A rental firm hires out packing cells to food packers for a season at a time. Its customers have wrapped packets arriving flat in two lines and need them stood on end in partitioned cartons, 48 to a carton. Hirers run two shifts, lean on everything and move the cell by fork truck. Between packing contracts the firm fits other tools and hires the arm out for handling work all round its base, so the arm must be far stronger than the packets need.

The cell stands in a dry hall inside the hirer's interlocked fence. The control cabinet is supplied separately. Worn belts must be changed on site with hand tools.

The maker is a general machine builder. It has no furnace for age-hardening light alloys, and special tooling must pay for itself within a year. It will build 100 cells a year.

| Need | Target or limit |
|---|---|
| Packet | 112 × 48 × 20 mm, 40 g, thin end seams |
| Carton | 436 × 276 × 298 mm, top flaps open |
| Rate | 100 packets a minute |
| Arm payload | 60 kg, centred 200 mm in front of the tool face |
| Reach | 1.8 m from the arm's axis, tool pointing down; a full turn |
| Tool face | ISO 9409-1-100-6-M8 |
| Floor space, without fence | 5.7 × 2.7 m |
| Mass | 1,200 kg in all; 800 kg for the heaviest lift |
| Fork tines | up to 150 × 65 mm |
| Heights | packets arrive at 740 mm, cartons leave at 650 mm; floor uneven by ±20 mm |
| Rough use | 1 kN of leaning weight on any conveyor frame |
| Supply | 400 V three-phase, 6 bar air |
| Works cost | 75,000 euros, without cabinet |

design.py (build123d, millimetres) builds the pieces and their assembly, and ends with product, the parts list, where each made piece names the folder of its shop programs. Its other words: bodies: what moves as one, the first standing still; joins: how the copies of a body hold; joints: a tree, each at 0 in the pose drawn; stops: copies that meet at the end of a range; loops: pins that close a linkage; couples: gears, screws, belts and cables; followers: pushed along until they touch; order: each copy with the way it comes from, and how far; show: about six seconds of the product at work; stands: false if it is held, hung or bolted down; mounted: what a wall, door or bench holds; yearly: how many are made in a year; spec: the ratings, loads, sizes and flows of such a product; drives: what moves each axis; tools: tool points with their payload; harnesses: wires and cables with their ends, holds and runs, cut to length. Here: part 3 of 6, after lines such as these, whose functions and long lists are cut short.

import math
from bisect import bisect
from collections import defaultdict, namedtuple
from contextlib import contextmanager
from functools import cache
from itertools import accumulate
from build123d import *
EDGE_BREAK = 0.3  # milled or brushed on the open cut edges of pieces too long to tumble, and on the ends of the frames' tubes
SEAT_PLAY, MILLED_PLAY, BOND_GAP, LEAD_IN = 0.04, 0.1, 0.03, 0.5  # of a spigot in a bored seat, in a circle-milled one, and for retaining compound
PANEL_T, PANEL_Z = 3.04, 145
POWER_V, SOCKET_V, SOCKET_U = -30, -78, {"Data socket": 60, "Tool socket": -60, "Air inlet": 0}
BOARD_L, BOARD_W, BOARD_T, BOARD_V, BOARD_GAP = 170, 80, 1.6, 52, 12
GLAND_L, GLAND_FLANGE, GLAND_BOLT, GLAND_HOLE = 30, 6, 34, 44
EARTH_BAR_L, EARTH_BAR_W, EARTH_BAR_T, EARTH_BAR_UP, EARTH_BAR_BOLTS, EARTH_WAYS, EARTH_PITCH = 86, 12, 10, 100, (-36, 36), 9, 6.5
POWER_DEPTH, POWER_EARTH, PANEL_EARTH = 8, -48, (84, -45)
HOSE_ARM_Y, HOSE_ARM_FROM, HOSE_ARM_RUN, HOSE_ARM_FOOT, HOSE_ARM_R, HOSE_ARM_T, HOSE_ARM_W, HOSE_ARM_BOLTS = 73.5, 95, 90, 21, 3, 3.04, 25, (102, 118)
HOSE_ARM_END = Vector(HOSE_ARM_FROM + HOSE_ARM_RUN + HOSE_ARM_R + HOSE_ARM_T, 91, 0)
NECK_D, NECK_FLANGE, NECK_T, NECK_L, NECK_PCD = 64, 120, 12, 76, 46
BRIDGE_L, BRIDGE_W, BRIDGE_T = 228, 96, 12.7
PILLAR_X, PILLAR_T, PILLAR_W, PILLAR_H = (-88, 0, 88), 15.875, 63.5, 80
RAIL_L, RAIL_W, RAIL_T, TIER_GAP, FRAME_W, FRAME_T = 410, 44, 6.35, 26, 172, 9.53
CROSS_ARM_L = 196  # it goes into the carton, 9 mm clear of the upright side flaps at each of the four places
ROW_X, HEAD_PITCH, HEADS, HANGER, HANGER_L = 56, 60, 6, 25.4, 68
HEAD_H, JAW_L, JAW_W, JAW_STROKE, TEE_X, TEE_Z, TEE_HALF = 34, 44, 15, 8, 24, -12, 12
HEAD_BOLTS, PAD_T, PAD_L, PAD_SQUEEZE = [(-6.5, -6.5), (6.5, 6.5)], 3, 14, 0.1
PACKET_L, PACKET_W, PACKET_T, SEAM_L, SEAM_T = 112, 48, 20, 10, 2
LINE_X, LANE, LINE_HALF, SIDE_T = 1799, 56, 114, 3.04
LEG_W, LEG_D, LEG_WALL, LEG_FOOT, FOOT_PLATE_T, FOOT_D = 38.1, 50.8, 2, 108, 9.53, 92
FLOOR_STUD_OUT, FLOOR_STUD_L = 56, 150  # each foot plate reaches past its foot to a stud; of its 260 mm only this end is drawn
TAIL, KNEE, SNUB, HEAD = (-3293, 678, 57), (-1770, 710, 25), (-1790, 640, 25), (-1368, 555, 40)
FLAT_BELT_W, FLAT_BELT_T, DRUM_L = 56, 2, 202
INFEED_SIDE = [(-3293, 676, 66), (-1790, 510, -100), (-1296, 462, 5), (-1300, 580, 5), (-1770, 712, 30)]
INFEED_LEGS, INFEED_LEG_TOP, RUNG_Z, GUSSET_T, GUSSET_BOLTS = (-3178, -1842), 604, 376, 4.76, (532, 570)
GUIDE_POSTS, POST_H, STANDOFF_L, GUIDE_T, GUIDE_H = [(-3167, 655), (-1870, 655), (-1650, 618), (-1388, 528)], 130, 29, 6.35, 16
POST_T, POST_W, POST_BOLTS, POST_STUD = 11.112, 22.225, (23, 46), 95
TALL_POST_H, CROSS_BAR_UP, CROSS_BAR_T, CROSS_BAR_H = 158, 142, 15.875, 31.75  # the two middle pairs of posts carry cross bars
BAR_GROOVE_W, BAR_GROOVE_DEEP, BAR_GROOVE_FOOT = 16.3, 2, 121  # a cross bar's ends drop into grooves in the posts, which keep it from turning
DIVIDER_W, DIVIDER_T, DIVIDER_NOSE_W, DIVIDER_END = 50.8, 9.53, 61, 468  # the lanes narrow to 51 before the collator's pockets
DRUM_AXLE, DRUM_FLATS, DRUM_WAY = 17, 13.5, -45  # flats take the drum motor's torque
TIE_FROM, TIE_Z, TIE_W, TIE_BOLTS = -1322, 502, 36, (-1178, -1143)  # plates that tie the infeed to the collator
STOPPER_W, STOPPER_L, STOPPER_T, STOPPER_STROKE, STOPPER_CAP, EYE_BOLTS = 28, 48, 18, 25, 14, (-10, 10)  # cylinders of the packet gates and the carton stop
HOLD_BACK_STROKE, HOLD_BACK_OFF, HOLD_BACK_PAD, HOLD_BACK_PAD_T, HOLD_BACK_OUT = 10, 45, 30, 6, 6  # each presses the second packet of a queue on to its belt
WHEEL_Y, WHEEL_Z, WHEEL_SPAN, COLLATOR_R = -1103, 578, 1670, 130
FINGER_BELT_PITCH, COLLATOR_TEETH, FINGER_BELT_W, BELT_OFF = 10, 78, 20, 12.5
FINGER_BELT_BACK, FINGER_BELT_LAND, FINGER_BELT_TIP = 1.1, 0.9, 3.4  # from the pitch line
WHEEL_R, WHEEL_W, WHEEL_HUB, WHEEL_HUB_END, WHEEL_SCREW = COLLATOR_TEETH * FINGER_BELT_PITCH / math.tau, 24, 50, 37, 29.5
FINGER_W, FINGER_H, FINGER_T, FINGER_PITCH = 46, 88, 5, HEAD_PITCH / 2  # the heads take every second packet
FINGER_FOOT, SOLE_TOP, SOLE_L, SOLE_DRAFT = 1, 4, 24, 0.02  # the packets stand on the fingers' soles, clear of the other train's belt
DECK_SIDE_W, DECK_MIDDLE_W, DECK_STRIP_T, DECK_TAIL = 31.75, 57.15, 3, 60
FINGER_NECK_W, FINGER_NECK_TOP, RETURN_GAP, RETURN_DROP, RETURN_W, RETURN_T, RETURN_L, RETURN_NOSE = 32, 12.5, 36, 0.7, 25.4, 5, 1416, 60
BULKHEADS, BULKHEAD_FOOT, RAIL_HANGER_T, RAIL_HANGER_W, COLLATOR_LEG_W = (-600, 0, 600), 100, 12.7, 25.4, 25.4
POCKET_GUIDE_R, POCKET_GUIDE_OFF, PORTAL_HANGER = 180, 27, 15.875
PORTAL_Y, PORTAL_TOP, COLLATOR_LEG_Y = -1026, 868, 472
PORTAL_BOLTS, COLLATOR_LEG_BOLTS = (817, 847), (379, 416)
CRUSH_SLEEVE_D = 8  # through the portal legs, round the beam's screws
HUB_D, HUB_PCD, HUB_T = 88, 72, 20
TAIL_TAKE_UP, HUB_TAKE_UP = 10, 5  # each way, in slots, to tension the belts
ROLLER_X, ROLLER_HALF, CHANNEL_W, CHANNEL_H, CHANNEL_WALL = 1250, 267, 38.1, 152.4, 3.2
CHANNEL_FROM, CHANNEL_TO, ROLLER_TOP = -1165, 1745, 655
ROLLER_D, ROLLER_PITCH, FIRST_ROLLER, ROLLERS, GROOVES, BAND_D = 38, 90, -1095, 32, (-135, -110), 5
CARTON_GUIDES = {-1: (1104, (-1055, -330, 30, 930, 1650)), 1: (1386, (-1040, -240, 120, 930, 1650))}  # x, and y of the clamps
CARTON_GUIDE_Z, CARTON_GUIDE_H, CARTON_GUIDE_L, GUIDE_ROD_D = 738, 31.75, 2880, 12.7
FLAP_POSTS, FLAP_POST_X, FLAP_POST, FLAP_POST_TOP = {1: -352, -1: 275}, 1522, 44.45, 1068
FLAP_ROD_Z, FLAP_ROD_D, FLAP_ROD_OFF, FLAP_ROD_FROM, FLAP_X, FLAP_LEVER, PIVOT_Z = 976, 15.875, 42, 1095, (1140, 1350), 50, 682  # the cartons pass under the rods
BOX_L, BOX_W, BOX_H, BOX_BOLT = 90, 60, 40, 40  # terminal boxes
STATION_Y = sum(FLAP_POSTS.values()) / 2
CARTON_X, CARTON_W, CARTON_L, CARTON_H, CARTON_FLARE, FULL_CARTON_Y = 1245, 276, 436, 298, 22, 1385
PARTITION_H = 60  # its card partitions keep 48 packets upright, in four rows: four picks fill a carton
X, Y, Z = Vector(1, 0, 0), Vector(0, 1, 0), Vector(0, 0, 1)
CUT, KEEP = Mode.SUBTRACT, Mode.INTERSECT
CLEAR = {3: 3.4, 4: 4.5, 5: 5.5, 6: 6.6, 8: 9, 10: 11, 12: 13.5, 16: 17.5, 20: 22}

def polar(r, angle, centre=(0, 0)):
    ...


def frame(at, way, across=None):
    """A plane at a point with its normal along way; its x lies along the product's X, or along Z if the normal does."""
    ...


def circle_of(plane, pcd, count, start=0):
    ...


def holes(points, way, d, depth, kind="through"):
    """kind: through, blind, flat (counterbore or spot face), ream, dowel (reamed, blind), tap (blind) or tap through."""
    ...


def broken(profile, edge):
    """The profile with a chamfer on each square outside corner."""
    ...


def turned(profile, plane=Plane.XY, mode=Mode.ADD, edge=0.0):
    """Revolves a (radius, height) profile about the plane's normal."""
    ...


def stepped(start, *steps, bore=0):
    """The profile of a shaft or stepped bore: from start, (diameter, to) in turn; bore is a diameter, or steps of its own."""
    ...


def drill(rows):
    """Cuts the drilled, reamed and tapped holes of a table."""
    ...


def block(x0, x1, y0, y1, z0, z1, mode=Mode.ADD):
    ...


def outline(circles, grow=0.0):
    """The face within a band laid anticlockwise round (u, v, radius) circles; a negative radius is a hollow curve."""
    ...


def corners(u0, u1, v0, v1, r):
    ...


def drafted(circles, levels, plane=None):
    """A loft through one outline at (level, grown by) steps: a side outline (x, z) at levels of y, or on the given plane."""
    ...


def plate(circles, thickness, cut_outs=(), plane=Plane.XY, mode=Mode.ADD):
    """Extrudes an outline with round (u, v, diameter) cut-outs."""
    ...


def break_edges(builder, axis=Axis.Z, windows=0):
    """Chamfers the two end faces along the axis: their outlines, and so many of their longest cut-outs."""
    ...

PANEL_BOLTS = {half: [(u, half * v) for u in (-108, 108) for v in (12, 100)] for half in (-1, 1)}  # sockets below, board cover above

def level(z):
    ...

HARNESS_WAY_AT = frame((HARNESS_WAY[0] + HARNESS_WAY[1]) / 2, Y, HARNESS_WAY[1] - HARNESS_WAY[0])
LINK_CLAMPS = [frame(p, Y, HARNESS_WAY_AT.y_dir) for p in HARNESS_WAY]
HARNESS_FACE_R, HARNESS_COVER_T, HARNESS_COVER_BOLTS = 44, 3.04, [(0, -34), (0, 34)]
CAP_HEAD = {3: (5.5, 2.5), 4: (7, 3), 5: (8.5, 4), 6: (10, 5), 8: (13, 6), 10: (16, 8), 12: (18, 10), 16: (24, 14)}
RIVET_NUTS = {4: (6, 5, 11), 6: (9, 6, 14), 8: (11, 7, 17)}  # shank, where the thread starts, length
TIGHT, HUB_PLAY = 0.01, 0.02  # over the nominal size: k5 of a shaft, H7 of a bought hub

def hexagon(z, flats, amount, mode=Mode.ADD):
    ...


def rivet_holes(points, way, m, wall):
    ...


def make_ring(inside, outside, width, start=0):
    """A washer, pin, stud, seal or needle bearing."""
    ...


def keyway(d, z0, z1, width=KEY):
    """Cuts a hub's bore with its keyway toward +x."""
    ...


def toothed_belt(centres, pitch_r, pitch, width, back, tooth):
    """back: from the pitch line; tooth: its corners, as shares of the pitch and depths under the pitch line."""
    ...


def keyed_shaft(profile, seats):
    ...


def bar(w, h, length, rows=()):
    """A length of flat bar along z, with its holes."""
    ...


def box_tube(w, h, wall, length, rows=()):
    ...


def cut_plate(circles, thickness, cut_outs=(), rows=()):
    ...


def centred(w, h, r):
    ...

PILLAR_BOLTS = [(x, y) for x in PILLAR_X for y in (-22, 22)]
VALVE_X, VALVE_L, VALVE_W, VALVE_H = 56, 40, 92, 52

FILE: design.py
VALVE_BOLTS = [(side * VALVE_X, y) for side in (-1, 1) for y in (-34, 34)]
TIER_BOLTS = [(side * ROW_X, HEAD_PITCH * k) for side in (-1, 1) for k in (-3, -1, 1, 3)]
HEAD_SPOTS = [(side * ROW_X, HEAD_PITCH * (k - (HEADS - 1) / 2)) for side in (-1, 1) for k in range(HEADS)]
PILLAR_HOLES = [h for z, way in ((0, Z), (PILLAR_H, -Z)) for h in holes([(0, y, z) for y in (-22, 22)], way, 6, 15, "tap")] + holes([(-PILLAR_T / 2, 0, PILLAR_H / 4)], X, 12, PILLAR_T)
HEAD_SCREWS = [(x + dx, y + dy) for x, y in HEAD_SPOTS for dx, dy in HEAD_BOLTS]  # two to a head, so that it can't turn
HANGER_HOLES = [h for z, way in ((0, Z), (HANGER_L, -Z)) for h in holes([(*p, z) for p in HEAD_BOLTS], way, CLEAR[6], HANGER_L / 2 + 1)]
HEAD_HOLES = holes(HEAD_BOLTS, -Z, 6, 15, "tap")
SPACER_HOLES = holes([(0, 0, 0)], Z, 6, TIER_GAP, "tap through")
BRIDGE_HOLES = holes(circle_of(Plane.XY, NECK_PCD, 4, 45), Z, CLEAR[8], BRIDGE_T) + holes([p for p in PILLAR_BOLTS if p[0]], Z, CLEAR[6], BRIDGE_T)
BRIDGE_HOLES += holes(VALVE_BOLTS, Z, CLEAR[5], BRIDGE_T) + holes([(0, BRIDGE_W / 2, BRIDGE_T / 2)], -Y, 6, 12, "tap")
VALVE_HOLES = holes([(0, y) for y in (-34, 34)], -Z, 5, 10, "tap")


def make_gripper_bridge():
    return cut_plate(centred(BRIDGE_L, BRIDGE_W, 6), BRIDGE_T, rows=BRIDGE_HOLES)


def make_gripper_pillar():
    return bar(PILLAR_T, PILLAR_W, PILLAR_H, PILLAR_HOLES)


def make_gripper_rails():
    with BuildPart() as rails:
        with BuildSketch() as flat:
            Rectangle(CROSS_ARM_L, PILLAR_W + 8)
            with GridLocations(2 * ROW_X, 0, 2, 1):
                Rectangle(RAIL_W, RAIL_L)
            fillet(flat.vertices(), 5)
            with Locations(PILLAR_BOLTS + TIER_BOLTS):
                Circle(CLEAR[6] / 2, mode=CUT)
        extrude(amount=RAIL_T)
        break_edges(rails)
    return rails.part


def make_tier_spacer():
    with BuildPart() as spacer:
        hexagon(0, 19.05, TIER_GAP)
        drill(SPACER_HOLES)
    return spacer.part


FRAME_HOLES = holes(TIER_BOLTS + HEAD_SCREWS, Z, CLEAR[6], FRAME_T)


def make_gripper_frame():
    with BuildPart() as deck:
        plate(centred(FRAME_W, RAIL_L, 8), FRAME_T)
        for y in (-110, 110):  # windows
            plate(corners(-34, 34, y - 84, y + 84, 10), FRAME_T, mode=CUT)
        break_edges(deck, windows=2)
        drill(FRAME_HOLES)
    return deck.part


def make_head_hanger():
    return bar(HANGER, HANGER, HANGER_L, HANGER_HOLES)


PAD_FACE, SLIDE_FROM, SLIDE_TO = SEAM_T / 2 - PAD_SQUEEZE, 4, 16


def make_air_gripper_body():
    with BuildPart() as body:
        plate(centred(30, 52, 4), HEAD_H, plane=level(-HEAD_H))
        for side in (-1, 1):
            jaw_slide(0.05, side * (SLIDE_FROM - PAD_FACE), side * (SLIDE_TO + JAW_STROKE), CUT)
        block(-3.6, 3.6, -SLIDE_TO - JAW_STROKE, SLIDE_TO + JAW_STROKE, 8 - HEAD_H, 11.1 - HEAD_H, CUT)
        drill(HEAD_HOLES)
    return body.part


def make_air_fitting(through):
    """A tee passes the air on to the next head; an elbow ends the row."""
    with BuildPart() as tee:
        turned(stepped(15, (8, TEE_X)), frame((0, 0, TEE_Z), X))
        turned(stepped(-TEE_HALF if through else -5, (9, TEE_HALF)), frame((TEE_X, 0, TEE_Z), Y))
    return tee.part


def make_air_gripper_jaw():
    """Both jaws run in slots of the body, and their racks open them evenly about the packet's end seam."""
    with BuildPart() as jaw:
        with BuildSketch(Plane.YZ.offset(-13)):
            Polygon(*((PAD_FACE + PAD_T + y, -HEAD_H - z) for y, z in ((0, JAW_L), (3, JAW_L), (JAW_W, 12), (JAW_W, 0.1), (0, 0.1))), align=None)
            Polygon(*((PAD_FACE + PAD_T + y, -HEAD_H - z) for y, z in ((3, JAW_L - 12), (JAW_W - 3, 6), (3, 6))), align=None, mode=CUT)
        extrude(amount=26)
        jaw_slide(0, SLIDE_FROM, SLIDE_TO)
        for start, floor in ((SLIDE_FROM, 7), (2 - SLIDE_TO, 8.6)):  # rack
            block(0.5, 3.5, start, SLIDE_TO, floor - HEAD_H, 11 - HEAD_H)
    return jaw.part


def make_air_gripper_pad():
    with BuildPart() as pad:
        with BuildSketch(Plane.YZ.offset(-13)):
            Polygon(*((PAD_FACE + y, z - HEAD_H - JAW_L) for y, z in ((2, 0), (PAD_T, 0), (PAD_T, PAD_L), (0, PAD_L), (0, 3))), align=None)
        extrude(amount=26)
    return pad.part


def jaw_slide(play, y0, y1, mode=Mode.ADD):
    with BuildSketch(Plane.XZ.offset(-y0)) as tee:
        Polygon(*((side * (x + play), z - HEAD_H) for side in (1, -1) for x, z in ((4, -1), (4, 4 - play), (8, 4 - play), (8, 8 + play))[::side]), align=None)
    extrude(tee.sketch, y1 - y0, dir=Y, mode=mode)


def make_valve_block():
    with BuildPart() as valve:
        plate(centred(VALVE_L, VALVE_W, 3), VALVE_H, plane=level(-VALVE_H))
        turned(stepped(VALVE_W / 2, (16, VALVE_W / 2 + 5)), frame((0, 0, -VALVE_H / 2), -Y))  # silencer
        drill(VALVE_HOLES)
    return valve.part


def make_packet():
    """A flow-wrapped packet, standing on end about its middle."""
    half, fat = PACKET_L / 2, PACKET_T / 2
    edge = [(SEAM_T / 2, -half), (SEAM_T / 2, SEAM_L - half), (fat, 2.2 * SEAM_L - half), (fat, half - 2.2 * SEAM_L), (SEAM_T / 2, half - SEAM_L), (SEAM_T / 2, half)]
    with BuildPart() as packet:
        with BuildSketch(Plane.YZ):
            Polygon(*edge, *((-y, -z) for y, z in edge), align=None)
        extrude(amount=PACKET_W / 2, both=True)
    return packet.part


# ---------------------------------------------------------------- legs of the conveyors

FOOT_PLATE_HOLES = holes([(0, 0)], Z, 16, FOOT_PLATE_T, "tap through") + holes([(0, FLOOR_STUD_OUT)], Z, 15, FOOT_PLATE_T)  # the floor is marked through the second, and drilled with the frame moved aside


def make_levelling_foot():
    with BuildPart() as foot:
        turned([(0, 0), (FOOT_D / 2, 0), (FOOT_D / 2, 7), (18, 26), (11, 26), (11, 14), (0, 14)])
    return foot.part


def make_foot_stem():
    with BuildPart() as stem:
        turned(stepped(14, (22, 32), (16, LEG_FOOT + 35)))
        hexagon(32, 22, 12)
    return stem.part


def foot_plate(h):
    return cut_plate(corners(-25, 25, 1 - h / 2, FLOOR_STUD_OUT + 14, 3), FOOT_PLATE_T, rows=FOOT_PLATE_HOLES)


def make_foot_plate():
    return foot_plate(LEG_D)


def tube_cap(w, h):
    return cut_plate(centred(w - 2, h - 2, 3), SIDE_T)


def make_infeed_leg_cap():
    return tube_cap(LEG_W, LEG_D)


def make_collator_leg_cap():
    return tube_cap(COLLATOR_LEG_W, LEG_D)


def make_beam_cap():
    return tube_cap(LEG_W, LEG_W)


def make_portal_foot_plate():
    return foot_plate(LEG_W)


# ---------------------------------------------------------------- infeed; side outlines have the tail drum's axis as origin

def from_tail(circles):
    return [(y - TAIL[0], z - TAIL[1], r) for y, z, r in circles]


DIP = math.degrees(math.atan2(KNEE[1] - HEAD[1], HEAD[0] - KNEE[0]) - math.asin((HEAD[2] - KNEE[2]) / math.dist(KNEE[:2], HEAD[:2])))
BED_L, DIP_BED_L = KNEE[0] - TAIL[0] - 75, 365
DIP_AT = Pos(LINE_X, *KNEE[:2]) * Rot(-DIP, 0, 0) * Pos(0, 27, KNEE[2])  # the dip bed's upper edge; y runs down the slope
INFEED_EARTH, HAND_OVER, HAND_OVER_X = (-1345, 500), 380, 14
INFEED_BOX, GATE_VALVE = (Plane(DIP_AT).from_local_coords((-LINE_HALF - SIDE_T, 245, -down)) for down in (32, 92))
DOWNHILL = Plane(DIP_AT).y_dir
INFEED_LEG_HOLES = rivet_holes([(LEG_W / 2, 0, z - LEG_FOOT) for z in GUSSET_BOLTS], -X, 8, LEG_WALL)
POST_HOLES = holes([(POST_T / 2, 0, z) for z in POST_BOLTS], -X, CLEAR[6], POST_T) + holes([(POST_T / 2, 0, POST_STUD)], -X, CLEAR[5], POST_T)
TALL_POST_HOLES = POST_HOLES + holes([(POST_T / 2, 0, CROSS_BAR_UP)], -X, CLEAR[8], POST_T)

BAR_GROOVE = corners(-BAR_GROOVE_W / 2, BAR_GROOVE_W / 2, BAR_GROOVE_FOOT, TALL_POST_H + 8, 5)
BAR_GROOVE_FLOOR = frame((POST_T / 2 - BAR_GROOVE_DEEP, 0, 0), X, Y)
CROSS_BAR_L = 2 * (LINE_HALF + SIDE_T + BAR_GROOVE_DEEP)
CROSS_BAR_HOLES = [
    *(h for z, way in ((0, Z), (CROSS_BAR_L, -Z)) for h in holes([(0, 0, z)], way, 8, 18, "tap")),
    *holes([(CROSS_BAR_T / 2, 0, CROSS_BAR_L / 2 + lane + dz) for lane in (-LANE, LANE) for dz in EYE_BOLTS], -X, 4, CROSS_BAR_T, "tap through"),
]
GUIDE_L, GUIDE_FLARE, FLARE_L, FLARE_R, DIP_GUIDE_L, DIP_GUIDE_BEND, DIP_FLARE_L = 1440, 5, 140, 20, 441, 60, 45
GUIDE_HOLES = holes([(y - GUIDE_POSTS[0][0] + 40, 0) for y, _ in GUIDE_POSTS[:2]], Z, 5, GUIDE_T, "tap through")
DIP_GUIDE_HOLES = holes([(DIP_GUIDE_BEND + along, 0) for along in (0, math.dist(*GUIDE_POSTS[2:]))], Z, 5, GUIDE_T, "tap through")
DIVIDER_HOLES = holes([(side * HAND_OVER_X, HAND_OVER + dy) for side in (-1, 1) for dy in EYE_BOLTS], Z, 4, DIVIDER_T, "tap through")


def take_up_slot(u, v, d, travel):
    plate([(u - travel, v, d / 2), (u + travel, v, d / 2)], SIDE_T, mode=CUT)


def infeed_side(more):
    riveted = [(y, z + up, RIVET_NUTS[6][0]) for y, z in GUIDE_POSTS for up in POST_BOLTS]
    with BuildPart() as side:
        plate(from_tail(INFEED_SIDE), SIDE_T, from_tail([*((y, z, CLEAR[8]) for y, z, _ in (KNEE, SNUB, HEAD)), *riveted, *more]))
        break_edges(side)
        take_up_slot(0, 0, CLEAR[8], TAIL_TAKE_UP)
    return side.part


def make_infeed_side():
    return infeed_side([])


def make_far_infeed_side():
    """It also carries the earth screw, a terminal box and the gates' valve."""
    fittings = [(INFEED_BOX + DOWNHILL * along, RIVET_NUTS[4][0]) for along in (-BOX_BOLT, BOX_BOLT)] + [(GATE_VALVE + DOWNHILL * h.at.Y, CLEAR[5]) for h in VALVE_HOLES]
    return infeed_side([(*INFEED_EARTH, RIVET_NUTS[6][0]), *((p.Y, p.Z, d) for p, d in fittings)])


def make_drum_bracket():
    with BuildPart() as bracket:
        plate([(-2, 0, 14.5), (13, -11.5, 3), (13, 11.5, 3)], GUSSET_T)
        plate(corners(-DRUM_AXLE / 2 - 0.2, 20, -DRUM_FLATS / 2 - 0.1, DRUM_FLATS / 2 + 0.1, 1), GUSSET_T, mode=CUT)
    return bracket.part


def make_tie_plate():
    return cut_plate(corners(0, TIE_BOLTS[1] - TIE_FROM + 14, -TIE_W / 2, TIE_W / 2, 5), GUSSET_T, [(y - TIE_FROM, 0, CLEAR[8]) for y in TIE_BOLTS])


def make_slider_bed():
    return cut_plate(corners(-LINE_HALF, LINE_HALF, 0, BED_L, 1), SIDE_T)


def make_dip_bed():
    return cut_plate(corners(-LINE_HALF, LINE_HALF, 0, DIP_BED_L, 1), SIDE_T)


def make_lane_divider():
    """It begins with the bed, clear of the tail drum's collars over the whole take-up."""
    return bar(DIVIDER_W, 9.525, BED_L + 20)


def make_dip_divider():
    """It widens over the belts' edges, and reaches past the drum to the pocket guides."""
    half = [(DIVIDER_W / 2 - 3, -17, 3), (DIVIDER_NOSE_W / 2 - 20, HAND_OVER - PACKET_L, 20), (DIVIDER_NOSE_W / 2 - 3, DIVIDER_END - 3, 3)]
    with BuildPart() as divider:
        plate(half + [(-x, y, r) for x, y, r in half[::-1]], DIVIDER_T)
        break_edges(divider)
        drill(DIVIDER_HOLES)
    return divider.part


def make_divider_packer():
    return cut_plate(corners(2 - DIVIDER_W / 2, DIVIDER_W / 2 - 2, 5, DIP_BED_L - 5, 3), SIDE_T)


def make_infeed_leg():
    return box_tube(LEG_W, LEG_D, LEG_WALL, INFEED_LEG_TOP - LEG_FOOT, INFEED_LEG_HOLES)


def make_infeed_rung():
    return box_tube(LEG_D, LEG_W, LEG_WALL, 2 * (LINE_HALF + SIDE_T - LEG_W))


def make_gusset():
    return cut_plate([(-20, -10, 6), (20, -10, 6), (47, 25, 6), (47, 86, 6), (-47, 86, 6), (-47, 25, 6)], GUSSET_T, [(0, z - GUSSET_BOLTS[0], CLEAR[8]) for z in GUSSET_BOLTS])


def make_guide_post():
    return bar(POST_T, POST_W, POST_H, POST_HOLES)


def make_tall_guide_post():
    with BuildPart() as post:
        add(bar(POST_T, POST_W, TALL_POST_H, TALL_POST_HOLES))
        plate(BAR_GROOVE, BAR_GROOVE_DEEP, plane=BAR_GROOVE_FLOOR, mode=CUT)
    return post.part


def make_cross_bar():
    return bar(CROSS_BAR_T, CROSS_BAR_H, CROSS_BAR_L, CROSS_BAR_HOLES)


def make_knurled_knob():
    with BuildPart() as knob:
        turned(stepped(-25, (8, 0), (16, 6), (28, 18)))
        chamfer(knob.edges().sort_by(Axis.Z)[-1], 2)
    return knob.part


def make_stopper_body(stroke=STOPPER_STROKE):
    """A block cylinder that lies on its mounting face; the rod comes out toward -y."""
    axis, half = frame((0, 0, STOPPER_T / 2), Y), STOPPER_L / 2
    with BuildPart() as body:
        plate(centred(STOPPER_W, STOPPER_L, 2), STOPPER_T, [(u, 0, CLEAR[4]) for u in EYE_BOLTS])
        turned(stepped(half, (9, half + 8)), axis)
        turned(stepped(-half, (6.1, 4 - half), (12, 10 - half + stroke)), axis, CUT)
    return body.part


def make_stopper_rod():
    half = STOPPER_L / 2
    with BuildPart() as rod:
        turned(stepped(-half - STOPPER_STROKE - 10.5, (STOPPER_CAP, -half - STOPPER_STROKE - 0.5), (6, 4 - half), (11.9, 10 - half)), frame((0, 0, STOPPER_T / 2), Y))
    return rod.part


def make_hold_back_rod():
    half = STOPPER_L / 2
    with BuildPart() as rod:
        turned(stepped(-half - HOLD_BACK_OUT, (HOLD_BACK_PAD, 3 - half - HOLD_BACK_OUT), (6, 4 - half + HOLD_BACK_STROKE), (11.9, 10 - half + HOLD_BACK_STROKE)), frame((0, 0, STOPPER_T / 2), Y))
    return rod.part


def make_hold_back_pad():
    top = -STOPPER_L / 2 - HOLD_BACK_OUT
    with BuildPart() as pad:
        turned([(0, top - HOLD_BACK_PAD_T), (HOLD_BACK_PAD / 2 - 2, top - HOLD_BACK_PAD_T), (HOLD_BACK_PAD / 2, top), (0, top)], frame((0, 0, STOPPER_T / 2), Y))
    return pad.part


def bent_strip(run, angle, r, leg, thickness, width):
    """A strip that lies from x = 0 to run, with a leg bent up by angle at x = 0."""
    centre = (0, thickness + r)
    inner, outer = (polar(at, -90 - angle, centre) for at in (r, r + thickness))
    with BuildSketch(Plane.XZ.offset(-width / 2)) as side:
        with BuildLine():
            Polyline((0, thickness), (run, thickness), (run, 0), (0, 0))
            RadiusArc((0, 0), outer, r + thickness)
            Polyline(outer, polar(leg, 180 - angle, outer), polar(leg, 180 - angle, inner), inner)
            RadiusArc(inner, (0, thickness), -r)
        make_face()
    extrude(side.sketch, width, dir=-Y)


def make_packet_guide():
    with BuildPart() as guide:
        bent_strip(GUIDE_L, GUIDE_FLARE, FLARE_R, FLARE_L, GUIDE_T, GUIDE_H)
        break_edges(guide, Axis.Y)
        drill(GUIDE_HOLES)
    return guide.part


def make_dip_guide():
    with BuildPart() as guide:
        bent_strip(DIP_GUIDE_L, GUIDE_FLARE, FLARE_R, DIP_FLARE_L, GUIDE_T, GUIDE_H)
        break_edges(guide, Axis.Y)
        drill(DIP_GUIDE_HOLES)
    return guide.part


def axle_holes(length):
    return holes([(0, 0, -length / 2)], Z, 8, 16, "tap") + holes([(0, 0, length / 2)], -Z, 8, 16, "tap")


def make_axle(length, stator=18, d=14, flats=0):
    """The fixed axle of a bought roller or drum, with the stator if it has a motor inside."""
    half = length / 2
    with BuildPart() as axle:
        turned(stepped(-half, (d, 20 - half), (stator, half - 20), (d, half)))
        for end, side in ((end, side) for end in (-1, 1) for side in (-1, 1) if flats):
            block(-d, d, side * flats / 2, side * d, end * (half - 6), end * half, CUT)
        drill(axle_holes(length))
    return axle.part


def make_shell(d, length, axle, grooves=(), tracks=(), axle_d=14):
    """The tube of a bought roller or drum, with a bearing in each end, grooves for round belts or collars beside flat ones."""
    r, half, inner, eye = d / 2, length / 2, axle / 2 - 19.9, axle_d / 2 + 0.05
    dips = [(r - deep, z + along) for z in grooves for along, deep in ((-6, 0), (-2, BAND_D), (2, BAND_D), (6, 0))]
    inside = [(r - 1.5, inner), *((x - 1.5, z) for x, z in dips[::-1]), (r - 1.5, -inner)]
    with BuildPart() as shell:
        turned([(eye, -half), (r, -half), *dips, (r, half), (eye, half), (eye, inner), *inside, (eye, -inner)])
        for z, side in ((z, side) for z in tracks for side in (-1, 1)):
            turned(stepped(z + side * (FLAT_BELT_W / 2 + 0.2), (d + 2 * FLAT_BELT_T, z + side * (FLAT_BELT_W / 2 + 16)), bore=d - 1))
    return shell.part


def make_infeed_belt():
    def band(grow):
        return from_tail([(*TAIL[:2], TAIL[2] + grow), (*SNUB[:2], grow - SNUB[2] - FLAT_BELT_T), (*HEAD[:2], HEAD[2] + grow), (*KNEE[:2], KNEE[2] + grow)])
    with BuildPart() as belt:
        plate(band(FLAT_BELT_T), FLAT_BELT_W)
        plate(band(0), FLAT_BELT_W, mode=CUT)
    return belt.part


# ---------------------------------------------------------------- collator; side outlines have the front wheel's axis as origin

HUB_HOLES = holes(circle_of(level(HUB_T), HUB_PCD, 4, 45), -Z, CLEAR[6], HUB_T)
DECK_R = COLLATOR_R - DECK_STRIP_T / 2
SHAFT_HALF, GEARBOX, GEARMOTOR_SOCKETS = LINE_HALF + SIDE_T + HUB_T, 90, (210, 250)
WHEELS = [(lane + side * BELT_OFF, side) for lane in (-LANE, LANE) for side in (-1, 1)]  # x, and the side on which the hub stands out
WHEEL_KEYS = [(28, x + side * BELT_OFF, 8, 32) for x, side in WHEELS]
DRIVE_KEYS = [*WHEEL_KEYS, (25, -SHAFT_HALF - 36, 8, 32)]
WHEEL_HUB_HOLES = holes([(-WHEEL_HUB / 2, 0, WHEEL_SCREW)], X, 6, 12, "tap through")
NUT_PLATE_T, JACK_W, JACK_T, JACK_L, JACK_GAP, JACK_SCREW = 6.35, 19.05, 15.875, 32, 8, 50
NUT_PLATE_HOLES = holes(circle_of(Plane.XY, HUB_PCD, 4, 45), Z, 6, NUT_PLATE_T, "tap through")
JACK_HOLES = holes([(0, JACK_T / 2, JACK_L / 2)], -Y, 8, JACK_T, "tap through")
SLIDE_START, SLIDE_RAIL_T, WEAR_W, WEAR_T, WEAR_BOLTS = 80, 6.35, 50.8, 12.7, (40, 70)
SLIDE_L, SLIDE_TOP = WHEEL_SPAN - 2 * SLIDE_START, WHEEL_R - FINGER_BELT_TIP - WEAR_T
WEAR_STARTS, WEAR_L = (0, SLIDE_L / 2), SLIDE_L / 2 - 3
SLIDE_RAIL_HOLES = holes([(0, -SLIDE_RAIL_T / 2, start + z) for start in WEAR_STARTS for z in WEAR_BOLTS], Y, 5, SLIDE_RAIL_T, "tap through")
WEAR_HOLES = [h for z in WEAR_BOLTS for h in holes([(0, -WEAR_T / 2, z)], Y, 9.5, WEAR_T / 2, "flat") + holes([(0, 0, z)], Y, CLEAR[5], WEAR_T / 2)]
RETURN_TOP, RETURN_BOLT = WHEEL_R + FINGER_BELT_BACK + SOLE_TOP + RETURN_DROP, 5  # under the shafts; the screws lie off the rail's middle, away from the fingers
RETURN_HOLES = {side: holes([(side * RETURN_BOLT, RETURN_T / 2, z) for z in BULKHEADS], -Y, CLEAR[6], RETURN_T) for side in (-1, 1)}
RAIL_HANGER_HOLES = holes([(0, 0)], Z, 6, 15, "tap")


def make_collator_side():
    leg_y, hub = COLLATOR_LEG_Y - WHEEL_Y, [(0, 0, 42), *((h.at.X, h.at.Y, h.d) for h in HUB_HOLES)]
    with BuildPart() as side:
        plate([(0, 0, COLLATOR_R), (WHEEL_SPAN, 0, COLLATOR_R)], SIDE_T, [*hub, *((y - WHEEL_Y, TIE_Z - WHEEL_Z, RIVET_NUTS[8][0]) for y in TIE_BOLTS)])
        plate(corners(leg_y - LEG_D / 2, leg_y + LEG_D / 2, COLLATOR_LEG_BOLTS[0] - WHEEL_Z - 18, 10 - COLLATOR_R, 6), SIDE_T, [(leg_y, z - WHEEL_Z, CLEAR[8]) for z in COLLATOR_LEG_BOLTS])
        plate([(140, 0, 3), (WHEEL_SPAN - 75, 0, 3)], SIDE_T, mode=CUT)  # slit between the upper and lower beam
        break_edges(side, windows=1)
        for u, v, d in hub:
            take_up_slot(WHEEL_SPAN + u, v, d, HUB_TAKE_UP)
    return side.part


def make_hub_nut_plate():
    return cut_plate(centred(68, 68, 8), NUT_PLATE_T, [(0, 0, 42)], NUT_PLATE_HOLES)


def make_jack_block():
    return bar(JACK_W, JACK_T, JACK_L, JACK_HOLES)


def make_bulkhead():
    """Its notches carry the slide rails of the belts, and guide the wear strips."""
    top = COLLATOR_R - DECK_STRIP_T
    with BuildPart() as wall:
        plate(corners(-LINE_HALF, LINE_HALF, -BULKHEAD_FOOT, top, 1), GUSSET_T, [(0, 0, 120)])
        for x in (-LANE, LANE):
            block(x - 26, x + 26, SLIDE_TOP - SLIDE_RAIL_T, top + 1, 0, GUSSET_T, CUT)
    return wall.part


def make_slide_rail():
    return bar(38.1, SLIDE_RAIL_T, SLIDE_L, SLIDE_RAIL_HOLES)


def make_wear_strip():
    """The belts' teeth run up its sawn nose; only this end is screwed down, so that it can grow with heat."""
    with BuildPart() as strip:
        with BuildSketch(Plane.YZ):
            Polygon((-WEAR_T / 2, WEAR_T), (WEAR_T / 2, 0), (WEAR_T / 2, WEAR_L), (-WEAR_T / 2, WEAR_L), align=None)
        extrude(amount=WEAR_W / 2, both=True)
        drill(WEAR_HOLES)
    return strip.part


def return_rail(side):
    """Both ends are bevelled, so that the soles run on to it."""
    half, ramp = RETURN_L / 2, RETURN_T * math.tan(math.radians(RETURN_NOSE))
    with BuildPart() as rail:
        with BuildSketch(Plane.YZ):
            Polygon((-RETURN_T / 2, ramp - half), (RETURN_T / 2, -half), (RETURN_T / 2, half), (-RETURN_T / 2, half - ramp), align=None)
        extrude(amount=RETURN_W / 2, both=True)
        drill(RETURN_HOLES[side])
    return rail.part


def make_far_return_rail():
    return return_rail(-1)


def make_near_return_rail():
    return return_rail(1)


def make_rail_hanger():
    return bar(RAIL_HANGER_T, RAIL_HANGER_W, RETURN_TOP - BULKHEAD_FOOT, RAIL_HANGER_HOLES)


def key_holes(width):
    """Under each shaft a key reaches the wheels' set screws through the deck strips: where these holes lie across a strip."""
    return [0] if width == DECK_SIDE_W else [side * (LANE - BELT_OFF - WHEEL_SCREW) for side in (-1, 1)]


def deck_strip(width):
    with BuildPart() as strip:
        plate([(0, 0, COLLATOR_R), (WHEEL_SPAN, 0, COLLATOR_R)], width, plane=level(-width / 2))
        plate([(y, 0, COLLATOR_R - DECK_STRIP_T) for y in (0, WHEEL_SPAN)], width, plane=level(-width / 2), mode=CUT)
        block(DECK_TAIL, WHEEL_SPAN - DECK_TAIL, -2 * COLLATOR_R, 0, -width, width, CUT)
        drill(deck_strip_holes(width))
    return strip.part


def deck_strip_holes(width):
    return holes([(y, -COLLATOR_R, z) for y in (0, WHEEL_SPAN) for z in key_holes(width)], Y, 12, DECK_STRIP_T + 1)


def make_side_deck_strip():
    return deck_strip(DECK_SIDE_W)


def make_middle_deck_strip():
    return deck_strip(DECK_MIDDLE_W)


PORTAL_BOX_Z, DRIVE_BOX_Z, CHANNEL_BOX_Y, CHANNEL_VALVE_Y, FITTINGS_Z = 470, 230, {-1: 210, 1: 330}, (-38, 600), 545
PORTAL_EARTH_Z, CARTON_EYE_Y = 310, FIRST_ROLLER + 13.5 * ROLLER_PITCH
COLLATOR_LEG_TOP = WHEEL_Z - 20
PORTAL_LEG_HOLES = rivet_holes([(-LEG_W / 2, 0, PORTAL_BOX_Z - LEG_FOOT + dz) for dz in (-BOX_BOLT, BOX_BOLT)], X, 4, LEG_WALL) + rivet_holes([(-LEG_W / 2, 0, PORTAL_EARTH_Z - LEG_FOOT)], X, 6, LEG_WALL)
PORTAL_LEG_HOLES += holes([(-LEG_W / 2, 0, z - LEG_FOOT) for z in PORTAL_BOLTS], X, CRUSH_SLEEVE_D + 0.2, LEG_W)
COLLATOR_LEG_HOLES = rivet_holes([(-COLLATOR_LEG_W / 2, 0, DRIVE_BOX_Z - LEG_FOOT + dz) for dz in (-BOX_BOLT, BOX_BOLT)], X, 4, LEG_WALL)
COLLATOR_LEG_HOLES += rivet_holes([(-COLLATOR_LEG_W / 2, 0, z - LEG_FOOT) for z in COLLATOR_LEG_BOLTS], X, 8, COLLATOR_LEG_W)
BEAM_Z, BEAM_HALF = PORTAL_TOP - LEG_W / 2, LINE_HALF + SIDE_T - FOOT_PLATE_T
BEAM_PLATE_HOLES = holes([(0, z - BEAM_Z) for z in PORTAL_BOLTS], Z, 6, FOOT_PLATE_T, "tap through")


def make_collator_leg():
    return box_tube(COLLATOR_LEG_W, LEG_D, LEG_WALL, COLLATOR_LEG_TOP - LEG_FOOT, COLLATOR_LEG_HOLES)


def make_portal_leg():
    return box_tube(LEG_W, LEG_W, LEG_WALL, PORTAL_TOP - SIDE_T - LEG_FOOT, PORTAL_LEG_HOLES)


def make_portal_beam():
    return box_tube(LEG_W, LEG_W, LEG_WALL, 2 * BEAM_HALF)


def make_beam_end_plate():
    return cut_plate(corners(-LEG_W / 2, LEG_W / 2, PORTAL_BOLTS[0] - BEAM_Z - 12, LEG_W / 2, 4), FOOT_PLATE_T, rows=BEAM_PLATE_HOLES)


def make_portal_hanger():
    return bar(PORTAL_HANGER, PORTAL_HANGER, PORTAL_TOP - LEG_W - WHEEL_Z - COLLATOR_R)


def make_pocket_guide():
    """It keeps the packets between the fingers on their way up round the front wheel."""
    with BuildPart() as guide:
        for r, mode in ((POCKET_GUIDE_R, Mode.ADD), (COLLATOR_R + 2, CUT)):
            plate([(0, 0, r), (WHEEL_SPAN, 0, r)], SIDE_T, mode=mode)
        block(-POCKET_GUIDE_R - 1, PORTAL_Y - WHEEL_Y + PORTAL_HANGER / 2, -12, POCKET_GUIDE_R + 1, 0, SIDE_T, KEEP)
    return guide.part


def make_photocell():
    return cut_plate(centred(20, 32, 2), 12, [(0, v, CLEAR[4]) for v in EYE_BOLTS])


def make_bearing_hub():
    with BuildPart() as hub:
        turned(stepped(0, (HUB_D, HUB_T), bore=[(52 + BOND_GAP, 15), (44, 16), (30, HUB_T)]), edge=1)
        drill(HUB_HOLES)
    return hub.part


def make_drive_shaft():
    shoulder_at = LINE_HALF + SIDE_T
    return keyed_shaft(stepped(-SHAFT_HALF - 58, (25 + TIGHT, -shoulder_at), (28 + TIGHT, shoulder_at), (25 + TIGHT, SHAFT_HALF + 2)), DRIVE_KEYS)


def wheel_rim():
    half, tip, root = WHEEL_W / 2, FINGER_BELT_LAND + 0.03, FINGER_BELT_TIP + 0.2
    with BuildSketch(level(-half)) as teeth:
        Polygon(*(polar(WHEEL_R - deep, 360 * (k + share) / COLLATOR_TEETH) for k in range(COLLATOR_TEETH) for share, deep in ((0.1, tip), (0.22, root), (0.78, root), (0.9, tip))), align=None)
    extrude(teeth.sketch, WHEEL_W)
    for side in (-1, 1):
        turned(stepped(side * 4, (2 * WHEEL_R - 32, side * half), bore=76), mode=CUT)
        turned(stepped(side * (half - 1.5), (2 * WHEEL_R + 2, side * half), bore=2 * WHEEL_R - 20))


def wheel_hub():
    turned(stepped(-WHEEL_W / 2, (WHEEL_HUB, -6), (WHEEL_HUB + 10, 6), (WHEEL_HUB, WHEEL_HUB_END)))
    keyway(28 + HUB_PLAY, -WHEEL_W / 2, WHEEL_HUB_END, 8)
    drill(WHEEL_HUB_HOLES)


def make_collator_wheel():
    with BuildPart() as wheel:
        wheel_rim()
        wheel_hub()
    return wheel.part


def make_idler_wheel_hub():
    with BuildPart() as hub:
        wheel_hub()
    return hub.part


def make_idler_wheel_rim():
    with BuildPart() as rim:
        wheel_rim()
        turned(stepped(-WHEEL_W / 2, (WHEEL_HUB + 0.1, -6.1), (WHEEL_HUB + 10.1, 6.1), (WHEEL_HUB + 0.1, WHEEL_W / 2)), mode=CUT)
    return rim.part


def make_finger_belt():
    tooth = zip((0.14, 0.25, 0.75, 0.86), (FINGER_BELT_LAND, FINGER_BELT_TIP, FINGER_BELT_TIP, FINGER_BELT_LAND))
    return toothed_belt(WHEEL_SPAN, WHEEL_R, FINGER_BELT_PITCH, FINGER_BELT_W, FINGER_BELT_BACK, list(tooth))


def make_finger():
    """A cleat that spans the lane; its foot is welded to one of the two belts."""
    half, levels = FINGER_W / 2, [(-FINGER_T / 2, -0.06), (0, 0), (FINGER_T / 2, -0.06)]
    with BuildPart() as finger:
        edge = [(FINGER_NECK_W / 2 - 1, FINGER_FOOT + 1, 1), (FINGER_NECK_W / 2 + 3, FINGER_NECK_TOP - 3, -3), (half - 2, FINGER_NECK_TOP + 2, 2), (half - 6, FINGER_H - 6, 6)]
        add(drafted(edge + [(-x, z, r) for x, z, r in edge[::-1]], levels))
        add(drafted(corners(BELT_OFF - FINGER_BELT_W / 2, BELT_OFF + FINGER_BELT_W / 2 - 1, 0, SOLE_TOP, 0.6), levels))
        add(drafted(corners(1 - half, half - 1, FINGER_FOOT + 0.1, SOLE_TOP, 1.2), [*levels[:2], (SOLE_L, -SOLE_DRAFT * SOLE_L)]))
    return finger.part


def make_servo_gearmotor():
    with BuildPart() as unit:
        plate(centred(GEARBOX, GEARBOX, 8), 70, [(0, 0, 40.1), *((h.at.X, h.at.Y, CLEAR[6]) for h in HUB_HOLES)])
        plate(centred(66, 80, 8), 230, plane=Plane((-GEARBOX / 2, 0, 36), x_dir=Z, z_dir=-X))
        turned(stepped(8, (46.1, 20)), mode=CUT)
        for x in GEARMOTOR_SOCKETS:
            turned(stepped(40, (17, 52)), frame((-x, 0, 36), Y))
    return unit.part


def make_servo_gearmotor_sleeve():
    with BuildPart() as sleeve:
        turned(stepped(2, (40, 8.1), (46, 19.9), (40, 68)))
        keyway(25 + HUB_PLAY, 2, 68, 8)
    return sleeve.part


# ---------------------------------------------------------------- roller conveyor and carton station

ROLLER_Z, CHANNEL_Z, ROLLER_SPAN = ROLLER_TOP - ROLLER_D / 2, ROLLER_TOP - CHANNEL_H / 2, 2 * ROLLER_HALF - CHANNEL_W
CLAMP_T, CLAMP_BOLTS, CLAMP_OUT, CLAMP_TOP = 25.4, (-155, -120), 34, 22
CHANNEL_PORT = CAP_HEAD[8][0] + 1  # in the outer wall, for the head of each roller's screw
FLAP_POST_Z, FLAP_FOOT_T = ROLLER_TOP + GUSSET_T, GUSSET_T
POST_FOOT_BOLTS = [(ROLLER_X + ROLLER_HALF - FLAP_POST_X, y) for y in (-38, 38)]  # on the channel's middle


def channel_holes(side):
    """The channel's x lies across the conveyor, its y points down and its z runs along."""
    def along(y):
        return y - CHANNEL_FROM

    def inner_wall(spots, z, m):
        """The screw's head passes the outer wall and clamps the inner one."""
        mouths = [Vector(out, CHANNEL_Z - z, along(y)) for y in spots]
        return holes(mouths, X * -side, CLEAR[m], CHANNEL_W) + holes(mouths, X * -side, CAP_HEAD[m][0] + 1, CHANNEL_WALL)
    out = side * CHANNEL_W / 2
    return [
        *inner_wall([FIRST_ROLLER + k * ROLLER_PITCH for k in range(ROLLERS)], ROLLER_Z, 8),
        *inner_wall([y + h.at.Y for y in CHANNEL_VALVE_Y for h in VALVE_HOLES if side > 0], FITTINGS_Z, 5),
        *rivet_holes([(out, CHANNEL_Z - CARTON_GUIDE_Z - dz, along(y)) for y in CARTON_GUIDES[side][1] for dz in CLAMP_BOLTS], X * -side, 6, CHANNEL_WALL),
        *rivet_holes([(0, -CHANNEL_H / 2, along(y + dy)) for y in FLAP_POSTS.values() for _, dy in POST_FOOT_BOLTS if side > 0], Y, 8, CHANNEL_WALL),
        *rivet_holes([(0, -CHANNEL_H / 2, along(CARTON_EYE_Y + dy)) for dy in EYE_BOLTS if side < 0], Y, 4, CHANNEL_WALL),
        *rivet_holes([(-out, CHANNEL_Z - FITTINGS_Z, along(CHANNEL_BOX_Y[side] + dy)) for dy in (-BOX_BOLT, BOX_BOLT)], X * side, 4, CHANNEL_WALL),
    ]


def roller_channel(side):
    with BuildPart() as channel:
        add(box_tube(CHANNEL_W, CHANNEL_H, CHANNEL_WALL, CHANNEL_TO - CHANNEL_FROM, channel_holes(side)))
        ports = channel.edges().filter_by(GeomType.CIRCLE).filter_by(lambda edge: abs(2 * edge.radius - CHANNEL_PORT) < 0.01)
        chamfer(ports.group_by(Axis.X)[-(side > 0)], EDGE_BREAK)
    return channel.part


def make_near_channel():
    return roller_channel(1)


def make_far_channel():
    return roller_channel(-1)


def make_channel_cap():
    return cut_plate(centred(CHANNEL_W - 2, CHANNEL_H - 2, 5.5), SIDE_T)


def make_roller_leg():
    return box_tube(LEG_W, LEG_D, CHANNEL_WALL, ROLLER_TOP - CHANNEL_H - GUSSET_T - LEG_FOOT)


def make_leg_head_plate():
    return cut_plate(centred(LEG_W, 90, 3), GUSSET_T)


def make_roller_rung():
    return box_tube(LEG_D, LEG_W, LEG_WALL, ROLLER_SPAN)


def make_round_belt():
    r = (ROLLER_D - BAND_D) / 2
    with BuildPart() as belt:
        with BuildSketch(Plane.YZ.offset(ROLLER_PITCH / 2)):
            with Locations((r, 0)):
                Circle(BAND_D / 2)
        sweep(path=outline([(0, 0, r), (ROLLER_PITCH, 0, r)]).outer_wire())
    return belt.part


CLAMP_OUTLINE = [(4, -168, 4), (12, -168, 4), (36, -112, -20), (46, -72, 6), (44, CLAMP_TOP - 6, 6), (24, CLAMP_TOP - 6, 6), (-12, -55, -28), (4, -90, 4)]
CLAMP_HOLES = [
    *holes([(0, dz, CLAMP_T / 2) for dz in CLAMP_BOLTS], X, CLEAR[6], 17),
    *holes([(51, 0, CLAMP_T / 2)], -X, GUIDE_ROD_D + 0.1, 36),
    *holes([(CLAMP_OUT, CLAMP_TOP, CLAMP_T / 2)], -Y, 8, CLAMP_TOP - 4, "tap through"),
]


def make_guide_clamp():
    return cut_plate(CLAMP_OUTLINE, CLAMP_T, rows=CLAMP_HOLES)


def make_star_knob():
    with BuildPart() as knob:
        turned([(0, 0), (4, 0), (4, 24), (9, 24), (10, 40), (21, 44), (21, 52), (15, 56), (0, 56)])
        with PolarLocations(25, 6):
            Cylinder(8, 140, mode=CUT)
    return knob.part


def make_carton_guide():
    with BuildPart() as guide:
        add(bar(6.35, CARTON_GUIDE_H, CARTON_GUIDE_L))
        break_edges(guide)
    return guide.part


STOP_OUT, STOP_DOWN, STOP_PLATE_T = 30, 30, 6.35  # the carton stop, from the near guide's back and middle
STOP_Y = STATION_Y + (CARTON_L + STOPPER_CAP) / 2 + 0.1
STOP_PLATE_HOLES = holes([(STOP_OUT, dz - STOP_DOWN) for dz in EYE_BOLTS], Z, 4, STOP_PLATE_T, "tap through")


def make_stop_plate():
    return cut_plate(corners(0, STOP_OUT + 18, -STOP_DOWN - 18, CARTON_GUIDE_H / 2, 2), STOP_PLATE_T, rows=STOP_PLATE_HOLES)


def guide_rod_length(side):
    return round(side * (ROLLER_X - CARTON_GUIDES[side][0]) + ROLLER_HALF + 105)


def make_near_guide_rod():
    return make_ring(0, GUIDE_ROD_D, guide_rod_length(1))


def make_far_guide_rod():
    return make_ring(0, GUIDE_ROD_D, guide_rod_length(-1))


BRACKET_H, BRACKET_T, BRACKET_PIN, BRACKET_BOLT = 63.5, 10, 19, 18
BRACKET_Z = (FLAP_ROD_Z - BRACKET_PIN, PIVOT_Z + BRACKET_PIN)
FLAP_POST_HOLES = rivet_holes([(FLAP_POST / 2, 0, z + dz - FLAP_POST_Z) for z in BRACKET_Z for dz in (-BRACKET_BOLT, BRACKET_BOLT)], -X, 6, CHANNEL_WALL)
BRACKET_IN, BRACKET_OUT = 31, FLAP_POST / 2 + BRACKET_T
BUSH_BORE, BUSH_D, BUSH_L = 15.95, 19.05, 19.05  # plain bush 5/8 x 3/4 x 3/4 inch, as pressed in; two carry each flap rod
BRACKET_OUTLINE = [(FLAP_POST / 2 + 2, -20, 2), (BRACKET_OUT - 3, -19, 3), (BRACKET_OUT - 3, 59, 3), (3 - BRACKET_IN, 59, 3), (3 - BRACKET_IN, FLAP_POST / 2 + 3.2, 3), (FLAP_POST / 2 - 6.4, FLAP_POST / 2 - 6.2, -6.4)]
BRACKET_HOLES = [
    *holes([(BRACKET_OUT, 0, dz) for dz in (-BRACKET_BOLT, BRACKET_BOLT)], -X, CLEAR[6], BRACKET_T),
    *holes([(BRACKET_OUT, FLAP_ROD_OFF, dz) for dz in (-BRACKET_PIN, BRACKET_PIN)], -X, BUSH_D, BRACKET_OUT + BRACKET_IN, "ream"),
]
LEVER_X = FLAP_POST_X + BRACKET_OUT + 0.2
LEVER_HOLES = holes([(0, 0)], Z, 16, FOOT_PLATE_T) + holes([(FLAP_LEVER, 0)], Z, 6, FOOT_PLATE_T, "tap through")
PIVOT_BLANK = broken(stepped(-25, (BUSH_D - BOND_GAP, 0), (22, FOOT_PLATE_T + 0.2)), 0.6)
PIVOT_HOLES = holes([(0, 0, FOOT_PLATE_T + 0.2)], -Z, 6, 12, "tap")
FLAP_BLOCK, FLAP_W, FLAP_T, FLAP_RISE, FLAP_BEND, FLAP_RUN, FLAP_LEG = 31.75, 44, 1.9, 20, 105, 40, 81  # the hook's tip dips in behind the upright end flap and spreads it
FLAP_STRIP = (FLAP_RUN + 12, FLAP_BEND, 3, FLAP_LEG, FLAP_T, FLAP_W)
FLAP_HOLES = holes([(FLAP_RUN, y) for y in (-12, 12)], Z, CLEAR[5], FLAP_T)
FLAP_BLOCK_HOLES = [
    *holes([(0, 0, 0)], Z, 16, FLAP_W),
    *holes([(0, FLAP_BLOCK / 2, FLAP_W / 2 + dz) for dz in (-12, 12)], -Y, 5, 9, "tap through"),
    *holes([(0, -FLAP_BLOCK / 2, FLAP_W / 2)], Y, 6, 9, "tap through"),
]


def make_flap_post():
    return box_tube(FLAP_POST, FLAP_POST, CHANNEL_WALL, FLAP_POST_TOP - SIDE_T - FLAP_POST_Z, FLAP_POST_HOLES)


def make_post_foot():
    return cut_plate(centred(FLAP_POST + 2, 96, 6), FLAP_FOOT_T, [(*p, CLEAR[8]) for p in ((0, 0), *POST_FOOT_BOLTS)])


def make_post_cap():
    return cut_plate(centred(FLAP_POST - 2, FLAP_POST - 2, 5.5), SIDE_T)


def make_post_bracket():
    with BuildPart() as bracket:
        plate(BRACKET_OUTLINE, BRACKET_H, plane=level(-BRACKET_H / 2))
        drill(BRACKET_HOLES)
    return bracket.part


def make_flap_rod():
    return make_ring(0, FLAP_ROD_D, round(LEVER_X + FOOT_PLATE_T - FLAP_ROD_FROM))


def make_flap_lever():
    return cut_plate([(0, 0, 18), (FLAP_LEVER, 0, 11)], FOOT_PLATE_T, rows=LEVER_HOLES)


def make_cylinder_pivot():
    with BuildPart() as pin:
        turned(PIVOT_BLANK)
        drill(PIVOT_HOLES)
    return pin.part


def make_flap_block():
    return bar(FLAP_BLOCK, FLAP_BLOCK, FLAP_W, FLAP_BLOCK_HOLES)


def make_flap():
    with BuildPart() as flap:
        bent_strip(*FLAP_STRIP)
        drill(FLAP_HOLES)
    return flap.part


CYLINDER_L, CYLINDER_BARREL, CYLINDER_STROKE, CYLINDER_PORT = math.hypot(FLAP_LEVER, FLAP_ROD_Z - PIVOT_Z), 205, 40, (19, 122)  # the stroke swings the rod 61 degrees


def eye(z):
    turned(stepped(-6, (20, 6), bore=8.06), frame((0, 0, z), X))


def make_cylinder_barrel():
    with BuildPart() as barrel:
        turned(stepped(7, (11, 26), (22, CYLINDER_BARREL), bore=[(0, 130), (20, 142 + CYLINDER_STROKE), (8.1, CYLINDER_BARREL)]))
        eye(0)
        turned(stepped(9, (8, CYLINDER_PORT[0])), frame((0, 0, CYLINDER_PORT[1]), X))
        turned(stepped(-12, (9, 6)), frame((CYLINDER_PORT[0], 0, CYLINDER_PORT[1]), Z))
    return barrel.part


def make_cylinder_rod():
    with BuildPart() as rod:
        turned(stepped(130, (19.9, 142), (8, CYLINDER_L - 7)))
        eye(CYLINDER_L)
    return rod.part


def make_shoulder_screw():
    with BuildPart() as screw:
        turned(stepped(-9, (6, 0), (8, 12.4), (13, 18)))
        hexagon(18, 4, -3, CUT)
    return screw.part


COLLAR_HOLES = holes([(16.5, 0, 6)], -X, 6, 9, "tap through")

def make_shaft_collar():
    with BuildPart() as collar:
        turned(stepped(0, (33, 12), bore=FLAP_ROD_D))
        drill(COLLAR_HOLES)
    return collar.part


def make_carton(flare):
    """flare: how far the hooks spread the two end flaps; the side flaps stay upright."""
    levels = [(0, 0), (CARTON_H - 90, 0), (CARTON_H, flare)]
    with BuildPart() as carton:
        for wall, mode in ((0, Mode.ADD), (3, CUT)):
            add(Solid.make_loft([Wire.make_rect(CARTON_W - 2 * wall, CARTON_L + 2 * (out - wall), level(max(z, wall))) for z, out in levels[::1 if flare else 2]], ruled=True), mode=mode)
        for u, v in ((u, v) for u in (-1, 1) for v in (-1, 1) if flare):  # the corners open between the flaps
            block(u * (CARTON_W / 2 - 4), u * CARTON_W, v * (CARTON_L / 2 - 4), v * CARTON_L, levels[1][0], CARTON_H, CUT)
        with Locations((0, 0, PARTITION_H / 2 + 1)), GridLocations(0, FINGER_PITCH, 1, 2 * HEADS + 1):
            Box(CARTON_W - 2, 1.5, PARTITION_H)
    return carton.part


# ---------------------------------------------------------------- connector panel, resolver board and cable holders

BOARD_BOLTS = [(u * (BOARD_L / 2 - 5), v * (BOARD_W / 2 - 5)) for u in (-1, 0, 1) for v in (-1, 1)]
POWER_BOLTS = [(u, v) for u in (-65, 65) for v in (-16, 16)]  # heavy-duty bulkhead housing, size 24 B
POWER_HOLES = holes([(POWER_EARTH, 0, -POWER_DEPTH)], Z, 4, 8, "tap")  # terminal of its leading earth contact, which also bonds the housing
PANEL_HOLES = holes([(u, v + POWER_V) for u, v in POWER_BOLTS], Z, CLEAR[4], PANEL_T)


def panel_half(half, cut_outs):
    plate(corners(-118, 118, *sorted((0.3 * half, 111 * half)), 5), PANEL_T, [*((*p, CLEAR[6]) for p in PANEL_BOLTS[half]), *cut_outs])


def make_connector_panel():
    with BuildPart() as panel:
        panel_half(-1, [(*PANEL_EARTH, CLEAR[6]), *((u, SOCKET_V, 16.4) for u in SOCKET_U.values())])
        plate(corners(-56, 56, POWER_V - 18, POWER_V + 18, 2), PANEL_T, mode=CUT)
        drill(PANEL_HOLES)
    return panel.part


def make_board_cover():
    """It comes off alone, with the resolver board on its slack leads, and opens the way to the backs of the sockets."""
    with BuildPart() as cover:
        panel_half(1, [(u, v + BOARD_V, CLEAR[3]) for u, v in BOARD_BOLTS])
    return cover.part


def make_resolver_board():
    return cut_plate(centred(BOARD_L, BOARD_W, 2), BOARD_T, [(*p, 3.2) for p in BOARD_BOLTS])


def make_power_socket():
    with BuildPart() as socket:
        plate(centred(140, 44, 4), 4, [(*p, CLEAR[4]) for p in POWER_BOLTS])
        plate(centred(120, 43, 4), 29)
        plate(centred(113, 36, 2), 14, plane=level(15), mode=CUT)
        plate(centred(111, 34, 2), POWER_DEPTH, plane=level(-POWER_DEPTH))
        drill(POWER_HOLES)
    return socket.part


EARTH_TERMINALS = [Vector(EARTH_BAR_W / 2, EARTH_PITCH * (k - (EARTH_WAYS - 1) / 2), EARTH_BAR_T / 2) for k in range(EARTH_WAYS)]


def make_earth_bar():
    """Each wire has a tunnel terminal of its own."""
    with BuildPart() as rail:
        plate(centred(EARTH_BAR_W, EARTH_BAR_L, 1), EARTH_BAR_T, [(0, v, CLEAR[6]) for v in EARTH_BAR_BOLTS])
        with BuildSketch(level(EARTH_BAR_T)), GridLocations(0, EARTH_PITCH, 1, EARTH_WAYS):  # terminal screws
            Circle(2.5)
        extrude(amount=3)
        drill(holes(EARTH_TERMINALS, -X, 4.5, EARTH_BAR_W))
    return rail.part


def make_bulkhead_socket():
    with BuildPart() as socket:
        turned(stepped(-14, (16, 0), (12, 18)))
        hexagon(0, 19, 5)
        turned(stepped(8, (8, 18)), mode=CUT)
    return socket.part


GLAND_OUTLINE = [(-GLAND_BOLT, 0, 8), (0, 0, 26), (GLAND_BOLT, 0, 8), (0, 0, 26)]


def make_harness_cover():
    """It shuts the link arm's slot between the two clamps."""
    with BuildPart() as cover:
        plate(centred(104, 2 * HARNESS_FACE_R - 4, 3), HARNESS_COVER_T, [(*p, CLEAR[6]) for p in HARNESS_COVER_BOLTS])
        for seat in LINK_CLAMPS:
            plate([(u, v, r + 0.5) for u, v, r in GLAND_OUTLINE], HARNESS_COVER_T + 2, plane=Plane(HARNESS_WAY_AT.location.inverse() * seat.offset(-1).location), mode=CUT)
    return cover.part


def make_harness_clamp(inside):
    with BuildPart() as clamp:
        plate(GLAND_OUTLINE, GLAND_FLANGE, [(u, 0, CLEAR[6]) for u in (-GLAND_BOLT, GLAND_BOLT)])
        turned(stepped(0, (50, GLAND_L)))
        turned([(0, 0), (inside / 2 + 4, 0), (inside / 2, 6), (inside / 2, GLAND_L - 6), (inside / 2 + 4, GLAND_L), (0, GLAND_L)], mode=CUT)
    return clamp.part


def make_hose_clamp(size):
    """The bore lies along y, beside its screw."""
    with BuildPart() as clamp:
        plate(corners(-7, size.off + size.d / 2 + 4, -8, 8, 2), size.height, [(0, 0, CLEAR[6])])
        turned(stepped(-8, (size.d, 8)), frame((size.off, 0, size.height / 2), Y), CUT)
    return clamp.part


HOSE_ARM_AT = frame((HOSE_ARM_FROM + HOSE_ARM_RUN, HOSE_ARM_Y, 0), Y, -X)
HOSE_ARM_STRIP = (HOSE_ARM_RUN, 90, HOSE_ARM_R, HOSE_ARM_FOOT, HOSE_ARM_T, HOSE_ARM_W)
HOSE_ARM_HOLES = holes([(HOSE_ARM_AT.origin.X - x, 0) for x in HOSE_ARM_BOLTS], Z, CLEAR[5], HOSE_ARM_T) + holes([HOSE_ARM_AT.to_local_coords(HOSE_ARM_END)], X, CLEAR[6], HOSE_ARM_T)


def make_hose_arm():
    """It reaches from the swing body past the tool flange, and holds the still end of the coil."""
    with BuildPart() as strip:
        bent_strip(*HOSE_ARM_STRIP)
        drill(HOSE_ARM_HOLES)
    return strip.part
